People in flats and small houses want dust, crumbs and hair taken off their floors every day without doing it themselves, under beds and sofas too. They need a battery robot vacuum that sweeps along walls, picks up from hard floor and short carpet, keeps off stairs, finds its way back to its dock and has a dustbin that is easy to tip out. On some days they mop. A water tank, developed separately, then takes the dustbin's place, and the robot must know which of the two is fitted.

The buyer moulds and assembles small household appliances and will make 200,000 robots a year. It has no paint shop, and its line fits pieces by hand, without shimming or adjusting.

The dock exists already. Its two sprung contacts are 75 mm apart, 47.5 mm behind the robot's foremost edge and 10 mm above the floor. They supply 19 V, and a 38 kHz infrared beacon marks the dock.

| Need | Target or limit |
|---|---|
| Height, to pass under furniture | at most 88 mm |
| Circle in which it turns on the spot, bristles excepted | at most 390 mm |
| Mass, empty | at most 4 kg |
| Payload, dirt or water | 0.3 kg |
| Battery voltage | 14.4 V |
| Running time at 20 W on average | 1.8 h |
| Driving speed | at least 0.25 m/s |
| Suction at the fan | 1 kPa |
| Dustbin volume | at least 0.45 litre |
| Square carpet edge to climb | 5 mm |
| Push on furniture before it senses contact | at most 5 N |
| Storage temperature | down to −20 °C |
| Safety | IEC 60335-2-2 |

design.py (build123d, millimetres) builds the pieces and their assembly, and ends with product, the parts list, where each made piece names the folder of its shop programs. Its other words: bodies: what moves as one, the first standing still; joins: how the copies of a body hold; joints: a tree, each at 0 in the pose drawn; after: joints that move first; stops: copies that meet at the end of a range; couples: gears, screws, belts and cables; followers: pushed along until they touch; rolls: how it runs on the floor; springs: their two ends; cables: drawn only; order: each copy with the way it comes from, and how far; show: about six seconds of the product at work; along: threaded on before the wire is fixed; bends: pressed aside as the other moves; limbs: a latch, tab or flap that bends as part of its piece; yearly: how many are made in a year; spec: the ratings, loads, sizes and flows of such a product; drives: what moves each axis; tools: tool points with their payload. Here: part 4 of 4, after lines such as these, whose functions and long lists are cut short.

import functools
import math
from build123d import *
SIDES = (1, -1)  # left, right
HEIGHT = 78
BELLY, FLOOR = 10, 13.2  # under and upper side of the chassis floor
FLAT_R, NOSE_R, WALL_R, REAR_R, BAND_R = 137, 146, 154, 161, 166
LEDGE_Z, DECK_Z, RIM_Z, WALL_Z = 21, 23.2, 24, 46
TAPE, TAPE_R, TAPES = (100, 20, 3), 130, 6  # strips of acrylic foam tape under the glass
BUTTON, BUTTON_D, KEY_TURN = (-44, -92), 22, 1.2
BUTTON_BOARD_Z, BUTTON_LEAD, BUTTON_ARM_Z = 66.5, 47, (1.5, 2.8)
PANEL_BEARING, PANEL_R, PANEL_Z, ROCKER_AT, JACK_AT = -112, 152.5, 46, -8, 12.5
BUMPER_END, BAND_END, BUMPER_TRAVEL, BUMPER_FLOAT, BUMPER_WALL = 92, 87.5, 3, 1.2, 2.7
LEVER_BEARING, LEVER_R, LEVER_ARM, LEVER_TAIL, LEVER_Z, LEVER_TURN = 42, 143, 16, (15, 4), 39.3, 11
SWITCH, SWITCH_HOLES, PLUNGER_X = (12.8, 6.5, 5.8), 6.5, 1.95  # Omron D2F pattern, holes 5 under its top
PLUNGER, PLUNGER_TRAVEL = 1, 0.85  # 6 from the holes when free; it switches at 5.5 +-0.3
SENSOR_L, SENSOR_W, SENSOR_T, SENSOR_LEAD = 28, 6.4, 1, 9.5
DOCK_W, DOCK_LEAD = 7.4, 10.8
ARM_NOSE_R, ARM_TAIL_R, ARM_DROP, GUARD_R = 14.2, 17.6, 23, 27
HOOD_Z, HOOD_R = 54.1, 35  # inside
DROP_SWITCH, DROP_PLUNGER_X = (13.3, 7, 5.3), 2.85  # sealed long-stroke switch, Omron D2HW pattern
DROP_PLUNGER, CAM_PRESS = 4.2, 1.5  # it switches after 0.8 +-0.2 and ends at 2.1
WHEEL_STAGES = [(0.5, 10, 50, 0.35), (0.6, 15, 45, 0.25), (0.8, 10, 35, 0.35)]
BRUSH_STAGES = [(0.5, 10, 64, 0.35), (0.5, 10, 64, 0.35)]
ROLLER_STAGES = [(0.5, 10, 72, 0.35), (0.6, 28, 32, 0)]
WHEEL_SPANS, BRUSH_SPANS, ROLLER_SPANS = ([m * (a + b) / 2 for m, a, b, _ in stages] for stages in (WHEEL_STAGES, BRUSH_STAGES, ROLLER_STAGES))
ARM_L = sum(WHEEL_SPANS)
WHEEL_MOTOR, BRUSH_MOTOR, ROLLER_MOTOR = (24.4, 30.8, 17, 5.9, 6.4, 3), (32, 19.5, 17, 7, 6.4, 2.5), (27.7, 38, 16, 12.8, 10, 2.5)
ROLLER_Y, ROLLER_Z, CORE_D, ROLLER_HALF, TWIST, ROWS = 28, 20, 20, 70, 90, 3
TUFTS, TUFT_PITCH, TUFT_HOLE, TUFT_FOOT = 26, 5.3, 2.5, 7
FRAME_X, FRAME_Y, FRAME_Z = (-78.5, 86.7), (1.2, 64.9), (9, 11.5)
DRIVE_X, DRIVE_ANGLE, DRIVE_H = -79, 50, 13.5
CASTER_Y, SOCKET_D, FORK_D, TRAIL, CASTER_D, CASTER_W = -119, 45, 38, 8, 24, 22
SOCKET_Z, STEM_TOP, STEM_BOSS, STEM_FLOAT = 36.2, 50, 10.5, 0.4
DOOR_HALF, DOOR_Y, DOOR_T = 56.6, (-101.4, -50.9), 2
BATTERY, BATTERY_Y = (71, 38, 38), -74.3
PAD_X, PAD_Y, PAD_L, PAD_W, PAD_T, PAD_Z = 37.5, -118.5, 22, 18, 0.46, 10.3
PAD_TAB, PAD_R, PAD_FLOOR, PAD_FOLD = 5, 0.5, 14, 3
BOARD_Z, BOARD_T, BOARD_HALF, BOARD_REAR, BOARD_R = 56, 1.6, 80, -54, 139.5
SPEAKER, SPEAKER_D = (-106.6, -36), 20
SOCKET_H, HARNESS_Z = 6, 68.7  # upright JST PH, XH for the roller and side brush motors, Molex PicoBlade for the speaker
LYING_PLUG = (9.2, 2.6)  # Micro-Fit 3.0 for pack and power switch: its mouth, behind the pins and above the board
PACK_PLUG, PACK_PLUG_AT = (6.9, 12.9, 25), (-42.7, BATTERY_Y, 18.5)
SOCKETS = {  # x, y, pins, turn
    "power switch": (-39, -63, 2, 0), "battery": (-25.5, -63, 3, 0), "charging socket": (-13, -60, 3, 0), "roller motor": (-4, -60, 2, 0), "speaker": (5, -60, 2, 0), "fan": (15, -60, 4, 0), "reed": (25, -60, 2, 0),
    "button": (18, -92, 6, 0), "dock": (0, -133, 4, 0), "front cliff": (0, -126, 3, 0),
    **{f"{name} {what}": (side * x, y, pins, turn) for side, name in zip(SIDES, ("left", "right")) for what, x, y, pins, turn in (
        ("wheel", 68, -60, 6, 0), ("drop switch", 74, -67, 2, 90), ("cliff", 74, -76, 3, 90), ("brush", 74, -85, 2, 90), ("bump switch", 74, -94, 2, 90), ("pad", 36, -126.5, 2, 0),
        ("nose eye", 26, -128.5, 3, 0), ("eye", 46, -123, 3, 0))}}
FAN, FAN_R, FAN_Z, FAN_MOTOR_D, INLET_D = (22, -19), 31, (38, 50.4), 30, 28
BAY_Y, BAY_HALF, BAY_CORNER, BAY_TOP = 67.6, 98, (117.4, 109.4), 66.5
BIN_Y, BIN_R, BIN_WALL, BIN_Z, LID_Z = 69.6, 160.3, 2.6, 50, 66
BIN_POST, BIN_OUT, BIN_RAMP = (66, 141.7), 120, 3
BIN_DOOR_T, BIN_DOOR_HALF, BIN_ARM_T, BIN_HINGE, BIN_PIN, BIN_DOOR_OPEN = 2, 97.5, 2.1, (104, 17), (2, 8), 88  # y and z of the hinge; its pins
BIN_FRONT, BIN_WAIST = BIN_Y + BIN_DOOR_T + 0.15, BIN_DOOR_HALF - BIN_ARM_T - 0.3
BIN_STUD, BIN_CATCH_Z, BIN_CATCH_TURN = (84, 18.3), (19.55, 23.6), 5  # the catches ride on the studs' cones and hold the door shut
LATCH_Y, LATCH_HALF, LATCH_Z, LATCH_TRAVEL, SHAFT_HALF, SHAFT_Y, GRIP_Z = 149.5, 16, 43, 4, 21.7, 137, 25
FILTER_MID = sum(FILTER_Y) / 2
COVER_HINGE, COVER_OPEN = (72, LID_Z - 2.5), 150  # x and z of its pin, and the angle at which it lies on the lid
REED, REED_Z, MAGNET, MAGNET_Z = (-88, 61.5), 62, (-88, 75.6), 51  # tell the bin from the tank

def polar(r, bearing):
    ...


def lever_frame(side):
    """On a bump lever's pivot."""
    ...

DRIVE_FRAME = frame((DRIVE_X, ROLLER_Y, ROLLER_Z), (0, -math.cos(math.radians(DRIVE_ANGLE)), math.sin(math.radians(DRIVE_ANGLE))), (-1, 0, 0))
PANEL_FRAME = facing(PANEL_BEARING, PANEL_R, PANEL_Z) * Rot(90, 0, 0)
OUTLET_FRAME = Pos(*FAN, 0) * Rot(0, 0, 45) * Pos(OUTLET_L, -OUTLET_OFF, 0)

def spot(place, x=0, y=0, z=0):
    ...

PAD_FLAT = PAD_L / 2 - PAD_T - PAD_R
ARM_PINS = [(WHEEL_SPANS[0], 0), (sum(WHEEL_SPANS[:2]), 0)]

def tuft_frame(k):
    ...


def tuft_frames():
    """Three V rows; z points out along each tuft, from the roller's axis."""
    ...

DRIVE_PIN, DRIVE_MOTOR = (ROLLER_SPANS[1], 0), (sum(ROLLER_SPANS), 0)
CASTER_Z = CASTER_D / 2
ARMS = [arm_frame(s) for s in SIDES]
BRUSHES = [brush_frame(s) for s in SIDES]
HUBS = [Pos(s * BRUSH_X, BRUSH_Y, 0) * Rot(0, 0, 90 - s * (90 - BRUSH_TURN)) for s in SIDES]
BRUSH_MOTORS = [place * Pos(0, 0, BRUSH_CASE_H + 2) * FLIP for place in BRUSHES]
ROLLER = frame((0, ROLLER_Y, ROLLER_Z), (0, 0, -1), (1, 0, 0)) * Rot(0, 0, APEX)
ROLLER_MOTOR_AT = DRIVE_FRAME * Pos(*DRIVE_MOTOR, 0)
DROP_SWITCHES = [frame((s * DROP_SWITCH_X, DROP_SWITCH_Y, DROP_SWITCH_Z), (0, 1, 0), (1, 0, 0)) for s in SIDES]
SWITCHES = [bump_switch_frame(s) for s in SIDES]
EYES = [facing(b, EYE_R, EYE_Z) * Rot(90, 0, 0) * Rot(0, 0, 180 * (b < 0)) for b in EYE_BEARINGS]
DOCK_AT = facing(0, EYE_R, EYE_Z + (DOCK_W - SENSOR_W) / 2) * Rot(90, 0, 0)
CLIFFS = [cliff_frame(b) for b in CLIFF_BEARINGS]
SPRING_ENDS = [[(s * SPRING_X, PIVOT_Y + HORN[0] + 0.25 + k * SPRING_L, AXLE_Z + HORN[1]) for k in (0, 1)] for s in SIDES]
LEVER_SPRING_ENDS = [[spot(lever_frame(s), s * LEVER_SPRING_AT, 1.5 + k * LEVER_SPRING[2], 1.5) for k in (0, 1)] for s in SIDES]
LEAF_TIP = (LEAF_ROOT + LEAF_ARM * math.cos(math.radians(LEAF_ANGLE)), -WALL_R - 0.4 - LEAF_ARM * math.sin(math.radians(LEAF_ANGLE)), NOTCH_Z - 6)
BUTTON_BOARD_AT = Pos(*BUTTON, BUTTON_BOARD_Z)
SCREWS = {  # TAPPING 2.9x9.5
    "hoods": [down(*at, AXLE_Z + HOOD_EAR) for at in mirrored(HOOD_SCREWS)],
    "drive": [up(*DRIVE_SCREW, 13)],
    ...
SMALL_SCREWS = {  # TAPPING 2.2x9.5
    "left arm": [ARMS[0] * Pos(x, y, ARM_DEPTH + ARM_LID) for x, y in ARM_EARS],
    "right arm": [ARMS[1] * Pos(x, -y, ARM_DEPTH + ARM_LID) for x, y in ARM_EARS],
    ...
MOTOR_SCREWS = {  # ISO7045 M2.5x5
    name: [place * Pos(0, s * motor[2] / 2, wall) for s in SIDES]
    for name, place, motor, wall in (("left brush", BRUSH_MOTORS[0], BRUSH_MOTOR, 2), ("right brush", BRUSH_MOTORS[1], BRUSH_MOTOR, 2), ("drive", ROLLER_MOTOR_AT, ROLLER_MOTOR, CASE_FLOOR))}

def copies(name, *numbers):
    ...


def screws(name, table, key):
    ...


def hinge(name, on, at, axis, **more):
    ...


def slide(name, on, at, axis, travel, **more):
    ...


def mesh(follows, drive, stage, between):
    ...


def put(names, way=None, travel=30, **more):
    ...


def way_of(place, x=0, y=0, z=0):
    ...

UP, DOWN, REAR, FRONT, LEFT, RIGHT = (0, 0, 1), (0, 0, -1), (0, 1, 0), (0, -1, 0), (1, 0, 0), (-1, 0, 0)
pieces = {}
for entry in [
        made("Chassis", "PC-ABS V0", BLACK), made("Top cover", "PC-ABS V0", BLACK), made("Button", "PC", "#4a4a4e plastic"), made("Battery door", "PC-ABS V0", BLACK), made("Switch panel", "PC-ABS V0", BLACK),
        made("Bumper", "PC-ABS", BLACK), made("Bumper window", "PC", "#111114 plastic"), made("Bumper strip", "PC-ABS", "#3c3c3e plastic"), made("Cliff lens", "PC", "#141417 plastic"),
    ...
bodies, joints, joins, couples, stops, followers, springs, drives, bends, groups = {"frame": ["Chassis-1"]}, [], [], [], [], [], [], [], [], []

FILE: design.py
for n, (side, name) in enumerate(zip(SIDES, ("left", "right")), 1):
    arm, brush, out, inward, title = ARMS[n - 1], BRUSHES[n - 1], (side, 0, 0), (-side, 0, 0), name.title()
    case, lid, hood, pins, tufts = f"{title} arm-1", f"{title} arm lid-1", f"{title} hood-1", copies("Gear pin", 2 * n - 1, 2 * n), copies("Bristle tuft", 3 * n - 2, 3 * n - 1, 3 * n)
    one = lambda piece, offset=0: f"{piece}-{n + offset}"
    arm_screws, motor_screws = screws("Small screw", SMALL_SCREWS, f"{name} arm"), copies("Wheel motor screw", 2 * n - 1, 2 * n)

    # Wheel module
    bodies |= {f"{name} arm": [case, lid, one("Wheel motor"), one("Wheel bearing outer"), *pins, *arm_screws, *motor_screws],
               f"{name} wheel": [one("Tyre"), one("Wheel hub"), one("Axle"), one("Axle gear"), one("Axle clip"), one("Wheel bearing inner")],
               f"{name} second gear": [one("Second wheel gear")], f"{name} first gear": [one("First wheel gear")], f"{name} wheel rotor": [one("Wheel rotor"), one("Pinion")],
               f"{name} drop switch": [one("Drop switch plunger")]}
    joints += [hinge(f"{name} arm", "frame", spot(arm), RIGHT, range=[0, ARM_DROP], lifted=True), hinge(f"{name} wheel", f"{name} arm", spot(arm, ARM_L), LEFT),
               hinge(f"{name} second gear", f"{name} arm", spot(arm, *ARM_PINS[1], 7), LEFT), hinge(f"{name} first gear", f"{name} arm", spot(arm, *ARM_PINS[0], 4), LEFT),
               hinge(f"{name} wheel rotor", f"{name} arm", spot(arm), LEFT), slide(f"{name} drop switch", "frame", spot(DROP_SWITCHES[n - 1], DROP_PLUNGER_X), DOWN, (0, CAM_PRESS))]
    couples += [mesh(f"{name} second gear", f"{name} wheel", WHEEL_STAGES[2], [one("Second wheel gear"), one("Axle gear")]),
                mesh(f"{name} first gear", f"{name} second gear", WHEEL_STAGES[1], [one("First wheel gear"), one("Second wheel gear")]),
                mesh(f"{name} wheel rotor", f"{name} first gear", WHEEL_STAGES[0], [one("Pinion"), one("First wheel gear")])]
    stops += [{"joint": f"{name} arm", "at": 0, "between": [case, hood]}, {"joint": f"{name} arm", "at": ARM_DROP, "between": [case, "Chassis-1"]}]
    followers += [{"joint": f"{name} drop switch", "between": [one("Drop switch plunger"), lid], "toward": 1}]
    springs += [{"copy": one("Wheel spring"), "from": [f"{name} arm", SPRING_ENDS[n - 1][0]], "to": ["frame", SPRING_ENDS[n - 1][1]]}]
    drives += [{"joint": f"{name} wheel", "by": [one("Wheel motor"), one("Wheel rotor")], "rated": 0.15, "peak": 0.46, "speed": 570}]
    joins += [[one("Pinion"), one("Wheel rotor"), "glue"], *([p, case, "press"] for p in pins), [one("Wheel bearing outer"), case, "press"], [one("Axle gear"), one("Axle"), "press"],
              [one("Wheel hub"), one("Axle"), "press"], [one("Tyre"), one("Wheel hub"), "press"], [one("Drop switch"), hood, "snap"]]
    groups += [{"group": f"{name} tyre", "steps": [put(one("Wheel hub")), put(one("Tyre"), out, 25)]},
               {"group": f"{name} wheel module", "steps": [
                   put(case), put([one("Wheel bearing outer"), one("Wheel bearing inner")], inward, 10), put(pins, out, 20), put([one("Wheel motor"), one("Wheel rotor")], inward, 40),
                   put(motor_screws, out, 20), put(one("Pinion"), out, 20), put(one("First wheel gear"), out, 20), put(one("Second wheel gear"), out, 20), put(one("Axle gear"), out, 20),
                   put(one("Axle"), out, 35), put(f"@{name} tyre", inward, 30), put(one("Axle clip"), FRONT, 40), put(lid, out, 15), put(arm_screws, out, 15)]},
               {"group": f"{name} hood", "steps": [put(hood), put([one("Drop switch"), one("Drop switch plunger")], UP, 15)]}]

    # Side brush
    bodies |= {f"{name} brush": [one("Brush hub"), one("Brush shaft"), one("Felt washer"), *tufts], f"{name} brush gear": [one("Brush gear")], f"{name} brush rotor": [one("Brush rotor"), one("Pinion", 2)]}
    spin = (0, 0, -side)
    joints += [hinge(f"{name} brush", "frame", spot(brush), spin), hinge(f"{name} brush gear", "frame", spot(brush, BRUSH_SPANS[1], 0, 6), spin), hinge(f"{name} brush rotor", "frame", spot(brush, z=14), spin)]
    couples += [mesh(f"{name} brush gear", f"{name} brush", BRUSH_STAGES[1], [one("Brush gear"), one("Brush shaft")]),
                mesh(f"{name} brush rotor", f"{name} brush gear", BRUSH_STAGES[0], [one("Pinion", 2), one("Brush gear")])]
    drives += [{"joint": f"{name} brush", "by": [one("Brush motor"), one("Brush rotor")], "rated": 0.04, "peak": 0.2, "speed": 835}]
    bends += [[tuft_name, other] for tuft_name in tufts for other in (case, lid, one("Tyre"))]
    joins += [[one("Pinion", 2), one("Brush rotor"), "glue"], [one("Gear pin", 4), one("Brush case"), "press"], [one("Brush hub"), one("Brush shaft"), "snap"], *([t, one("Brush hub"), "glue"] for t in tufts)]
    groups += [{"group": f"{name} brush motor", "steps": [put(one("Brush lid")), put([one("Brush motor"), one("Brush rotor")], UP, 15),
                                                          put(screws("Motor screw", MOTOR_SCREWS, f"{name} brush"), DOWN, 10), put(one("Pinion", 2), DOWN, 10)]},
               {"group": f"{name} gearbox", "steps": [put(one("Brush case")), put(one("Gear pin", 4), UP, 20), put(one("Brush shaft"), UP, 30), put(one("Brush gear"), UP, 20), put(f"@{name} brush motor", UP, 15)]},
               {"group": f"{name} brush", "steps": [put(one("Brush hub")), *(put(t, way_of(HUBS[n - 1] * tuft_frame(k), 1), 12) for k, t in enumerate(tufts))]}]

    # Bump lever and its switch
    lever, switch = f"{title} bump lever-1", SWITCHES[n - 1]
    bodies |= {f"{name} lever": [lever], f"{name} bump switch": [one("Microswitch plunger")]}
    joints += [hinge(f"{name} lever", "frame", spot(lever_frame(side)), (0, 0, side), range=[0, LEVER_TURN]),
               slide(f"{name} bump switch", "frame", spot(switch, PLUNGER_X), way_of(switch, 0, -1), (0, PLUNGER_TRAVEL))]
    followers += [{"joint": f"{name} lever", "between": [lever, "Bumper-1"], "toward": -1}, {"joint": f"{name} bump switch", "between": [one("Microswitch plunger"), lever], "toward": 1}]
    springs += [{"copy": one("Lever spring"), "from": [f"{name} lever", LEVER_SPRING_ENDS[n - 1][0]], "to": ["frame", LEVER_SPRING_ENDS[n - 1][1]]}]
    joins += [[one("Charging pad"), "Chassis-1", "stake"]]

roller_tufts, tapes = copies("Roller tuft", *range(1, ROWS * TUFTS + 1)), copies("Glass tape", *range(1, TAPES + 1))
sensors = range(1, len(CLIFFS + EYES) + 1)
bin_out = {"latch": LATCH_TRAVEL, "bin": BIN_OUT}
bodies |= {"roller": ["Roller core-1", "Roller blade-1", *roller_tufts, "Drive cap-1", "Idle cap-1", "Roller shaft-1", "Idle bearing inner-1", "Socket gear-1", "Drive bearing inner-1"],
           "roller gear": ["Roller gear-1"], "roller rotor": ["Roller rotor-1", "Pinion-5"], "fan": ["Impeller-1"],
           "caster": ["Caster fork-1", "Caster stem-1", "Caster clip-1", "Caster axle-1"], "caster roller": ["Caster roller-1"],
           "bumper": ["Bumper-1", "Bumper window-1", "Bumper strip-1", *screws("Small screw", SMALL_SCREWS, "strip")],
           "bin": ["Bin-1", "Bin lid-1", "Filter tray-1", "Filter seal-1", "Mesh filter-1", "Foam filter-1", "Pleated filter-1", "Hinge pin-1", "Magnet-1", *copies("Bin door pin", 1, 2)],
           "bin door": ["Bin door-1"], "latch": ["Bin latch-1"], "filter cover": ["Filter cover-1", "Filter seal-2"]}
joints += [hinge("roller", "frame", spot(ROLLER), LEFT), hinge("roller gear", "frame", spot(DRIVE_FRAME, *DRIVE_PIN, 9), LEFT), hinge("roller rotor", "frame", spot(ROLLER_MOTOR_AT), LEFT),
           hinge("fan", "frame", (*FAN, FAN_Z[0]), UP), hinge("caster", "frame", (0, CASTER_Y, SOCKET_Z), UP), hinge("caster roller", "caster", (0, CASTER_Y + TRAIL, CASTER_Z), LEFT),
           slide("bumper", "frame", (0, -WALL_R, WALL_Z), REAR, (0, BUMPER_TRAVEL)),
           slide("bin", "frame", (0, 110, RIM_Z), REAR, (0, BIN_OUT), comes_out=True, after={"latch": LATCH_TRAVEL}, holds_by=["Bin latch-1", "Top cover-1"]),
           slide("latch", "bin", (0, LATCH_Y, LATCH_Z), DOWN, (0, LATCH_TRAVEL)),
           hinge("filter cover", "bin", (COVER_HINGE[0], FILTER_MID, COVER_HINGE[1]), REAR, range=[0, COVER_OPEN], after=bin_out, holds_by=["Filter seal-2", "Bin lid-1"]),
           hinge("bin door", "bin", (0, *BIN_HINGE), LEFT, range=[0, BIN_DOOR_OPEN], after=bin_out | {"left catch": BIN_CATCH_TURN, "right catch": BIN_CATCH_TURN},
                 holds_by=["Bin door-1", "Bin-1"], lifted=True)]
couples += [mesh("roller gear", "roller", ROLLER_STAGES[1], ["Roller gear-1", "Socket gear-1"]), mesh("roller rotor", "roller gear", ROLLER_STAGES[0], ["Pinion-5", "Roller gear-1"])]
stops += [{"joint": "bumper", "at": at, "between": ["Bumper strip-1", "Chassis-1"]} for at in (0, BUMPER_TRAVEL)]
stops += [{"joint": "latch", "at": 0, "between": ["Bin latch-1", "Bin lid-1"]}, {"joint": "latch", "at": LATCH_TRAVEL, "between": ["Bin latch-1", "Bin-1"]},
          {"joint": "bin", "at": 0, "between": ["Bin lid-1", "Port gasket-1"]}, *({"joint": "bin door", "at": at, "between": ["Bin door-1", "Bin-1"]} for at in (0, BIN_DOOR_OPEN)),
          *({"joint": "filter cover", "at": at, "between": ["Filter cover-1", "Bin lid-1"]} for at in (0, COVER_OPEN))]
springs += [{"copy": "Latch spring-1", "from": ["bin", (0, LATCH_Y, GRIP_Z + BIN_WALL)], "to": ["latch", (0, LATCH_Y, LATCH_Z)]},
            {"copy": "Leaf spring-1", "from": ["frame", (0, -WALL_R - 0.4, LEAF_TIP[2])], "to": ["bumper", LEAF_TIP]}]
drives += [{"joint": "roller", "by": ["Roller motor-1", "Roller rotor-1"], "rated": 0.055, "peak": 0.25, "speed": 7650},
           {"joint": "fan", "by": ["Blower-1", "Impeller-1"], "rated": 0.007, "peak": 0.015, "speed": 90000}]
joins += [*([tape, other, "glue"] for tape in tapes for other in ("Top glass-1", "Top cover-1")), *([f"Sensor shroud-{n}", f"Sensor board-{n}", "glue"] for n in sensors),
          *([pin, "Bin-1", "press"] for pin in copies("Bin door pin", 1, 2)), ["Roller frame-1", "Chassis-1", "snap"], ["Power switch-1", "Switch panel-1", "snap"], ["Speaker-1", "Right hood-1", "glue"],
          *([c, "Chassis-1", "snap"] for c in copies("Cliff lens", 1, 2, 3)), ["Bumper window-1", "Bumper-1", "glue"],
          ["Pinion-5", "Roller rotor-1", "glue"], ["Gear pin-7", "Drive case-1", "press"], ["Drive bearing outer-1", "Drive case-1", "press"], ["Drive bearing inner-1", "Socket gear-1", "press"],
          ["Roller blade-1", "Roller core-1", "overmould"], *([t, "Roller core-1", "press"] for t in roller_tufts),
          ["Drive cap-1", "Roller core-1", "press"], ["Idle cap-1", "Roller core-1", "press"], ["Roller shaft-1", "Idle cap-1", "press"], ["Roller shaft-1", "Drive cap-1", "press"],
          ["Idle bearing outer-1", "Bearing block-1", "press"], ["Idle bearing inner-1", "Roller shaft-1", "press"], ["Caster stem-1", "Caster fork-1", "press"], ["Caster axle-1", "Caster fork-1", "snap"],
          ["Fan mount-1", "Chassis-1", "press"], ["Blower-1", "Fan mount-1", "press"], ["Fan gasket-1", "Blower-1", "glue"], ["Duct sleeve-1", "Blower-1", "press"], ["Exhaust lid-1", "Exhaust duct-1", "weld"],
          ["Mouth gasket-1", "Chassis-1", "glue"], ["Port gasket-1", "Suction duct-1", "glue"], ["Bin lid-1", "Bin-1", "weld"], ["Hinge pin-1", "Bin lid-1", "snap"],
          ["Filter seal-1", "Filter tray-1", "glue"], ["Filter seal-1", "Bin lid-1", "press"], ["Filter seal-2", "Filter cover-1", "glue"], ["Pleated filter-1", "Filter tray-1", "press"],
          ["Magnet-1", "Bin lid-1", "glue"], ["Reed switch-1", "Chassis-1", "glue"]]

outlet, panel = way_of(OUTLET_FRAME, 1), way_of(PANEL_FRAME, z=1)
groups += [
    {"group": "roller drive", "steps": [
        put("Drive case-1"), put(["Drive bearing outer-1", "Drive bearing inner-1"], LEFT, 10), put("Gear pin-7", RIGHT, 20), put(["Roller motor-1", "Roller rotor-1"], LEFT, 20),
        put(screws("Motor screw", MOTOR_SCREWS, "drive"), RIGHT, 20), put("Pinion-5", RIGHT, 10), put("Socket gear-1", RIGHT, 20), put("Roller gear-1", RIGHT, 15), put("Drive lid-1", RIGHT, 20),
        put(screws("Small screw", SMALL_SCREWS, "drive"), LEFT, 12)]},
    {"group": "block", "steps": [put("Bearing block-1"), put(["Idle bearing outer-1", "Idle bearing inner-1"], RIGHT, 8)]},
    {"group": "roller", "steps": [
        put("Roller core-1"), put("Roller blade-1", in_place="poured"), *(put(t, way_of(ROLLER * place, z=1), 16) for t, place in zip(roller_tufts, tuft_frames())),
        put("Drive cap-1", RIGHT, 15), put("Roller shaft-1", LEFT, 155), put("Idle cap-1", LEFT, 25), put("@block", LEFT, 10)]},
    {"group": "roller frame", "steps": [put("Roller frame-1"), put("Bristle strip-1", path=[[0, -3, 1], [0, 0, 25]]), put("Strip clamp-1", UP, 20), put(screws("Small screw", SMALL_SCREWS, "clamp"), DOWN, 12)]},
    {"group": "panel", "steps": [put("Switch panel-1"), put("Power switch-1", panel, 25), put("Charging socket-1", panel, 20), put("Socket nut-1", [-v for v in panel], 15)]},
    {"group": "caster roller", "steps": [put("Caster roller-1"), put("Caster axle-1", LEFT, 35)]},
    {"group": "caster", "steps": [put("Caster fork-1"), put("Caster stem-1", UP, 12), put("@caster roller", DOWN, 25)]},
    {"group": "exhaust", "steps": [put("Exhaust duct-1"), put("Exhaust lid-1", UP, 10)]},
    {"group": "fan", "steps": [put(["Blower-1", "Impeller-1"]), put("Fan gasket-1", UP, 10), put("Duct sleeve-1", outlet, 15), put("@exhaust", outlet, 15)]},
    {"group": "cover", "steps": [put("Top cover-1"), put(tapes, UP, 10), put("Top glass-1", UP, 10), put("Button-1", DOWN, 30), put("Button board-1", DOWN, 30), put(copies("Short screw", 1, 2, 3), DOWN, 30)]},
    *({"group": f"sensor {n}", "steps": [put(f"Sensor board-{n}"), put(f"Sensor shroud-{n}", way_of(place, z=1), 8)]} for n, place in zip(sensors, CLIFFS + EYES)),
    {"group": "bumper", "steps": [put("Bumper-1"), put("Bumper window-1", UP, 35)]},
    {"group": "bin lid", "steps": [put("Bin lid-1"), put("Magnet-1", DOWN, 20)]},
    {"group": "filters", "steps": [put("Filter tray-1"), *(put(name, UP, 25) for name in ("Filter seal-1", "Mesh filter-1", "Foam filter-1", "Pleated filter-1"))]},
    {"group": "filter cover", "steps": [put("Filter cover-1"), put("Filter seal-2", DOWN, 15), put("Hinge pin-1", REAR, 60)]},
    {"group": "bin", "steps": [put("Bin-1"), put("Latch spring-1", UP, 30), put("Bin latch-1", UP, 20), put("@bin lid", UP, 30), put("@filters", UP, 25), put("@filter cover", UP, 15),
                               put("Bin door-1", path=[[0, -5, 0], [0, 0, -45]]), put("Bin door pin-1", LEFT, 12), put("Bin door pin-2", RIGHT, 12)]}]
order = [
    *groups, put("Chassis-1"), put(copies("Charging pad", 1, 2), DOWN, 15), *(put(f"@sensor {n}", DOWN, 20) for n in sensors[:3]), put(copies("Cliff lens", 1, 2, 3), DOWN, 15),
    put("@caster", DOWN, 45), put("Caster clip-1", path=[[-9, 0, 0], [0, 0, 30]]), put("Reed switch-1", UP, 60),
    put("@panel", UP, 40),
    put(["@left gearbox"], UP, 60), put(["@right gearbox"], UP, 60), put(copies("Long screw", 1, 2, 3, 4), UP, 40),
    put("@roller drive", UP, 70), put(screws("Screw", SCREWS, "drive"), DOWN, 15),
    put("@left wheel module", UP, 75), put("@right wheel module", UP, 75), put("@left hood", UP, 45), put("@right hood", UP, 45), put(screws("Screw", SCREWS, "hoods"), UP, 45),
    put(copies("Wheel spring", 1, 2), UP, 20),
    put("Speaker-1", UP, 20), put("Fan mount-1", UP, 60), put("@fan", UP, 60), put(screws("Screw", SCREWS, "exhaust"), UP, 20),
    put("Suction duct-1", UP, 25), put(screws("Screw", SCREWS, "suction"), UP, 25), put(["Mouth gasket-1", "Port gasket-1"], REAR, 100),
    put("Leaf spring-1", UP, 35), put(screws("Screw", SCREWS, "leaf"), UP, 35),
    put(["Microswitch-1", "Microswitch plunger-1"], UP, 35), put(["Microswitch-2", "Microswitch plunger-2"], UP, 35), put(copies("Switch screw", 1, 2), UP, 30),
    put(["Left bump lever-1", "Right bump lever-1"], UP, 40), put(copies("Lever spring", 1, 2), UP, 30), *(put(f"@sensor {n}", UP, 25) for n in sensors[3:]), put("Dock board-1", UP, 25),
    put("Main board-1", UP, 20), put(screws("Screw", SCREWS, "board"), UP, 20),
    put("@bin", REAR, 100),
    put("@cover", UP, 60), put(screws("Screw", SCREWS, "cover") + screws("Small screw", SMALL_SCREWS, "cover"), DOWN, 60),
    put("@bumper", FRONT, 180), put("Bumper strip-1", DOWN, 30), put(screws("Small screw", SMALL_SCREWS, "strip"), DOWN, 25),
    put("Battery plug-1", DOWN, 45), put("Battery-1", DOWN, 55),
    put("Battery door-1", turn={"at": [0, DOOR_Y[1], BELLY], "axis": list(LEFT), "angle": 20}, path=[[0, -1.5, 0], [0, 0, -30]]), put(screws("Small screw", SMALL_SCREWS, "door"), DOWN, 15),
    put("@roller", turn={"at": [DRIVE_X, ROLLER_Y, ROLLER_Z], "axis": [0, 1, 0], "angle": 8}, path=[[5.6, 0, -0.8], [0, 0, -45]]),
    put("@roller frame", turn={"at": [0, FRAME_Y[0], BELLY], "axis": list(RIGHT), "angle": 20}, path=[[0, 0.8, 0], [0, 0, -30]]),
    put(copies("Felt washer", 1, 2), DOWN, 20), put("@left brush", DOWN, 20), put("@right brush", DOWN, 20)]


# Harness

def wire(d, colour, points, body="frame"):
    """Straight runs with round corners; a point without a height lies under the cover."""
    points = [Vector(p if len(p) > 2 else (*p, HARNESS_Z)) for p in points]
    ways = [(b - a).normalized() for a, b in zip(points, points[1:])]
    through = [(points[0], ways[0])]
    for corner, before, after in zip(points[1:], ways, ways[1:]):
        back = 3.5 * d * math.tan(math.radians(before.get_angle(after)) / 2)
        through += [(corner - before * back, before), (corner + after * back, after)]
    through = [["frame", tuple(p), tuple(way)] for p, way in through] + [[body, tuple(points[-1]), tuple(ways[-1])]]
    return {"d": d, "finish": f"{colour} plastic", "through": through}


def lead(d, colour, socket, k, corners, body):
    """From a socket on the main board, k pitches off its middle, up under the cover and on."""
    x, y, _, turn = SOCKETS[socket]
    x, y = x + 2 * k * math.cos(math.radians(turn)), y + 2 * k * math.sin(math.radians(turn))
    return wire(d, colour, [(x, y, BOARD_Z + BOARD_T + SOCKET_H), (x, y), *corners], body)


def loom(socket, d, colours, route, body="frame"):
    """One lead a colour, from pin 1 on; route gives the corners of the lead that lies k pitches off the middle."""
    colours = colours.split()
    return [lead(d, colour, socket, k, route(k), body) for n, colour in enumerate(colours) for k in [n - (len(colours) - 1) / 2]]


def descent(*point):
    """Straight down from under the cover."""
    return [point[:2], point]


def side_entry(place, x, y, z, behind):
    """Down from under the cover, and level into a terminal."""
    return [*descent(*spot(place, x, y, z - behind)), spot(place, x, y, z)]


def motor_tag(place, motor, k):
    return spot(place, 0, 2 * k * motor[0] / 3, -motor[1] - 3)


def power_loom(socket, colours, route):
    """Level out of a lying socket at the board's rear edge."""
    (x, y, *_), colours = SOCKETS[socket], colours.split()
    start = lambda k, out: (x + 3 * k, y + LYING_PLUG[0] + out, BOARD_Z + BOARD_T + LYING_PLUG[1])
    return [wire(1.5, colour, [start(k, 0), start(k, 15 + 1.6 * k), *route(k, start(k, 15 + 1.6 * k))]) for n, colour in enumerate(colours) for k in [n - (len(colours) - 1) / 2]]


def pack_lead(k, corner):
    """Down, round the battery's bay and into the plug."""
    x, y, z = PACK_PLUG_AT[0] - 1.6 * k, *PACK_PLUG_AT[1:]
    return [(*corner[:2], 49), (x, corner[1], 49), (x, y - 3 * k, 49), (x, y - 3 * k, z + PACK_PLUG[2])]


def bump_lead(n, k):
    """Round the board's edge, and from above onto the switch's lug."""
    lug = spot(SWITCHES[n], 10 * k, SWITCH[1] + 2, 0.2)
    return [*descent(*polar(143, SIDES[n] * 30.5 + k), 50), (*lug[:2], 50), lug]


def service_loop(k):
    """180 long, so that the cover can stand beside the robot while its plug is mated."""
    x, y = SOCKETS["button"][:2]
    return [(x + 16 + 2 * k, y + 12), (x + 16 + 2 * k, -20 + 1.2 * k), (x - 6 - 1.2 * k, -20 + 1.2 * k), (x - 6 - 1.2 * k, BUTTON[1] + 1.27 * k), (BUTTON[0] + BUTTON_LEAD + 0.5, BUTTON[1] + 1.27 * k)]


# Rails. Pack: 14.4 V (12 to 16.8), 1.4 A on average, 2.5 A running at full power and 5.6 A with every motor at its peak. It passes 8.5 A Micro-Fit plugs, AWG 20 leads,
#     a 7 A slow fuse and the rocker switch, which cuts every drive. The third lead is its thermistor.
#   Charge: 19 V from the two pads or the socket, through diodes to a BQ24650, which needs neither the controller nor the switch: 0.07 A wakes a flat pack,
#     then 0.7 A up to 16.8 V, from 0 to 45 C only. The socket's two leads take the outer pins of a three-pin plug, which fits no socket near it.
#   Logic: 3.3 V 1 A from a step-down converter, fed through diodes by the pack or the charge rail; it turns itself off under 10.4 V.
# Wheel motors: an H-bridge each, limited to 0.49 A, which is the 0.46 N m peak; six leads with the encoder's supply and two signals.
# Roller motor: an H-bridge limited to 2.75 A, which is the 0.25 N m peak; two leads on a 3 A plug.
# Side brush motors (0.3 A peak): a low-side transistor, a shunt and a diode each; two leads on a plug that the switches beside them don't share.
# Blower: 1.1 A, its driver is built in; four leads with speed input and signal. A pull-down on the input keeps it still while the logic is off.
# Three cliff and four front sensors: three leads each, for the pulsed emitter, ground and the receiver, which a pull-up at its analogue input always feeds.
# Dock board: four leads, for 3.3 V and the two beacon receivers. Two bump, two drop and one reed switch: two leads each, to inputs with pull-ups.
# Button board: six leads. Speaker: two leads from a transistor, on a 1 A plug of its own kind.
PAIR, SENSOR, SWITCHED, PACK = "red black", "red white black", "white black", "red white black"
cables = [
    *power_loom("battery", PACK, pack_lead),
    *(wire(1.5, colour, [(x, BATTERY_Y - 3 * k, z) for x, z in (PACK_PLUG_AT[::2], (PACK_PLUG_AT[0], 13.1), (-BATTERY[0] / 2, 13.1))]) for k, colour in enumerate(PACK.split(), -1)),
    *power_loom("power switch", "red red", lambda k, corner: [(corner[0] - 3, corner[1] + 12), (-88, 48 + 2 * k), *side_entry(PANEL_FRAME, ROCKER_AT - 7 * k, 0, -17.1, 6)]),
    *(lead(1.2, colour, "charging socket", k, [(-29 + k, -44), (-88, 41 + k), *side_entry(PANEL_FRAME, JACK_AT - 1.5 * k, 0, -13, 5)], "frame") for k, colour in zip((-1, 1), PAIR.split())),
    *loom("roller motor", 1.3, PAIR, lambda k: [*descent(-15 + 2 * k, -42, (tag := motor_tag(ROLLER_MOTOR_AT, ROLLER_MOTOR, k))[2]), (-31 + 2 * k, *tag[1:]), tag]),
    *loom("fan", 1.1, "red black blue yellow", lambda k: [*descent(-8 + 1.2 * k, -47, 33 + 1.2 * k), (-6, FAN[1], 33 + 1.2 * k), (FAN[0] - FAN_MOTOR_D / 2, FAN[1], 33 + 1.2 * k)]),
    *loom("speaker", 0.9, PAIR, lambda k: [(-4 + 2 * k, -50 + k), *descent(SPEAKER[0] + 7.5, SPEAKER[1] + 5 * k, HOOD_Z + 4.8)]),
    *loom("reed", 0.9, SWITCHED, lambda k: [(8 + 2 * k, -45), *descent(REED[0] + 2 * k, REED[1], REED_Z)]),
    *loom("button", 0.9, "red white blue green yellow black", service_loop),
    *loom("dock", 0.9, "red white yellow black", lambda k: side_entry(DOCK_AT, DOCK_LEAD, -1.27 * k, 0, 5.5 + k)),
    *loom("front cliff", 0.9, SENSOR, lambda k: [*descent(k - SENSOR_LEAD, -142.3, 46), spot(CLIFFS[0], SENSOR_LEAD, -k, -16), spot(CLIFFS[0], SENSOR_LEAD, -k)])]
for n, (side, name) in enumerate(zip(SIDES, ("left", "right"))):
    plug, tab = lambda k: spot(ARMS[n], 8.25, 1.5 * k, -WHEEL_MOTOR[1] - 8), (side * (PAD_X - PAD_FLAT + 1.5), PAD_Y)
    cables += [
        *loom(f"{name} wheel", 0.9, "orange brown red white yellow black", lambda k: [*descent(side * 70 + k, -48, 46), (side * 71 + k, *plug(k)[1:]), plug(k)], f"{name} arm"),
        *loom(f"{name} brush", 1, PAIR, lambda k: descent(*motor_tag(BRUSH_MOTORS[n], BRUSH_MOTOR, -side * k))),
        *loom(f"{name} cliff", 0.9, SENSOR, lambda k: descent(*spot(CLIFFS[n + 1], SENSOR_LEAD, -k))),
        *loom(f"{name} nose eye", 0.9, SENSOR, lambda k: side_entry(EYES[n], SENSOR_LEAD, -1.27 * k, 0, 5.5 + k)),
        *loom(f"{name} eye", 0.9, SENSOR, lambda k: side_entry(EYES[n + 2], SENSOR_LEAD, -1.27 * k, 0, 5.5 + k)),
        *loom(f"{name} pad", 1.2, PAIR.split()[n], lambda k: [*descent(side * 32, -141, 51), (*tab, 51), (*tab, PAD_FLOOR + PAD_T)]),
        *loom(f"{name} drop switch", 0.9, SWITCHED, lambda k: descent(*spot(DROP_SWITCHES[n], 10 * k, DROP_SWITCH[1] + 3))),
        *loom(f"{name} bump switch", 0.9, SWITCHED, lambda k: bump_lead(n, k))]

product = {
    "name": "Robot vacuum with side brushes and rear dustbin",
    "yearly": 200000,
    "pieces": pieces, "bodies": bodies, "joins": joins, "joints": joints, "stops": stops, "couples": couples, "followers": followers, "springs": springs, "bends": bends,
    "drives": drives, "cables": cables, "order": order,
    # The key bends on to 2.7 degrees as it presses the board's switch in by 0.25; its range ends where it meets that switch
    "limbs": [{"name": "start key", "of": "Button-1", "box": [[-12, -12, 0], [13, 12, 12]], "at": list(spot(BUTTON_BOARD_AT, 13, 0, BOARD_T + sum(BUTTON_ARM_Z) / 2)), "axis": [0, -1, 0], "range": [0, KEY_TURN]},
              *({"name": f"{name} catch", "of": "Bin door-1", "box": [[min(xs), BIN_FRONT + 0.5, BIN_CATCH_Z[0] - 0.5], [max(xs), BIN_STUD[0] + 3, BIN_CATCH_Z[1] + 0.5]],
                 "at": [side * (BIN_DOOR_HALF - BIN_ARM_T / 2), BIN_FRONT + 0.5, sum(BIN_CATCH_Z) / 2], "axis": [0, 0, -side], "range": [0, BIN_CATCH_TURN], "after": bin_out}
                for side, name in zip(SIDES, ("left", "right")) for xs in [(side * BIN_WAIST, side * BAY_HALF)])],
    "rolls": {"along": list(FRONT), "wheels": [["left wheel", "Tyre-1"], ["right wheel", "Tyre-2"], ["caster roller", "Caster roller-1"]]},
    "tools": [{"on": "Bin-1", "at": [0, 110, 30], "payload_kg": 0.3}],
    "show": [{"move": {"start key": KEY_TURN}, "seconds": 0.2}, {"move": {"start key": 0}, "seconds": 0.2},
             {"move": {"roll": 400, "left brush": 900, "right brush": 900, "roller": 2160, "fan": 3600}, "seconds": 2.4, "steady": True},
             {"move": {"bumper": BUMPER_TRAVEL}, "seconds": 0.3},
             {"move": {"roll": 300, "bumper": 0, "caster": 180, "left brush": 1260, "right brush": 1260, "roller": 2880, "fan": 5040}, "seconds": 1.2},
             {"move": {"latch": LATCH_TRAVEL}, "seconds": 0.4}, {"move": {"bin": BIN_OUT}, "seconds": 0.9}, {"move": {"filter cover": 140}, "seconds": 0.7}],
    "spec": {"size": [None, None, HEIGHT], "grams": 3400, "volts": 14.4, "watts": 20, "run_hours": 1.8,
             "flows": [{"of": "air", "bar": 0.01, "in": [0, 60, 34], "out": [135, 55, 54], "bore": 6}]}}
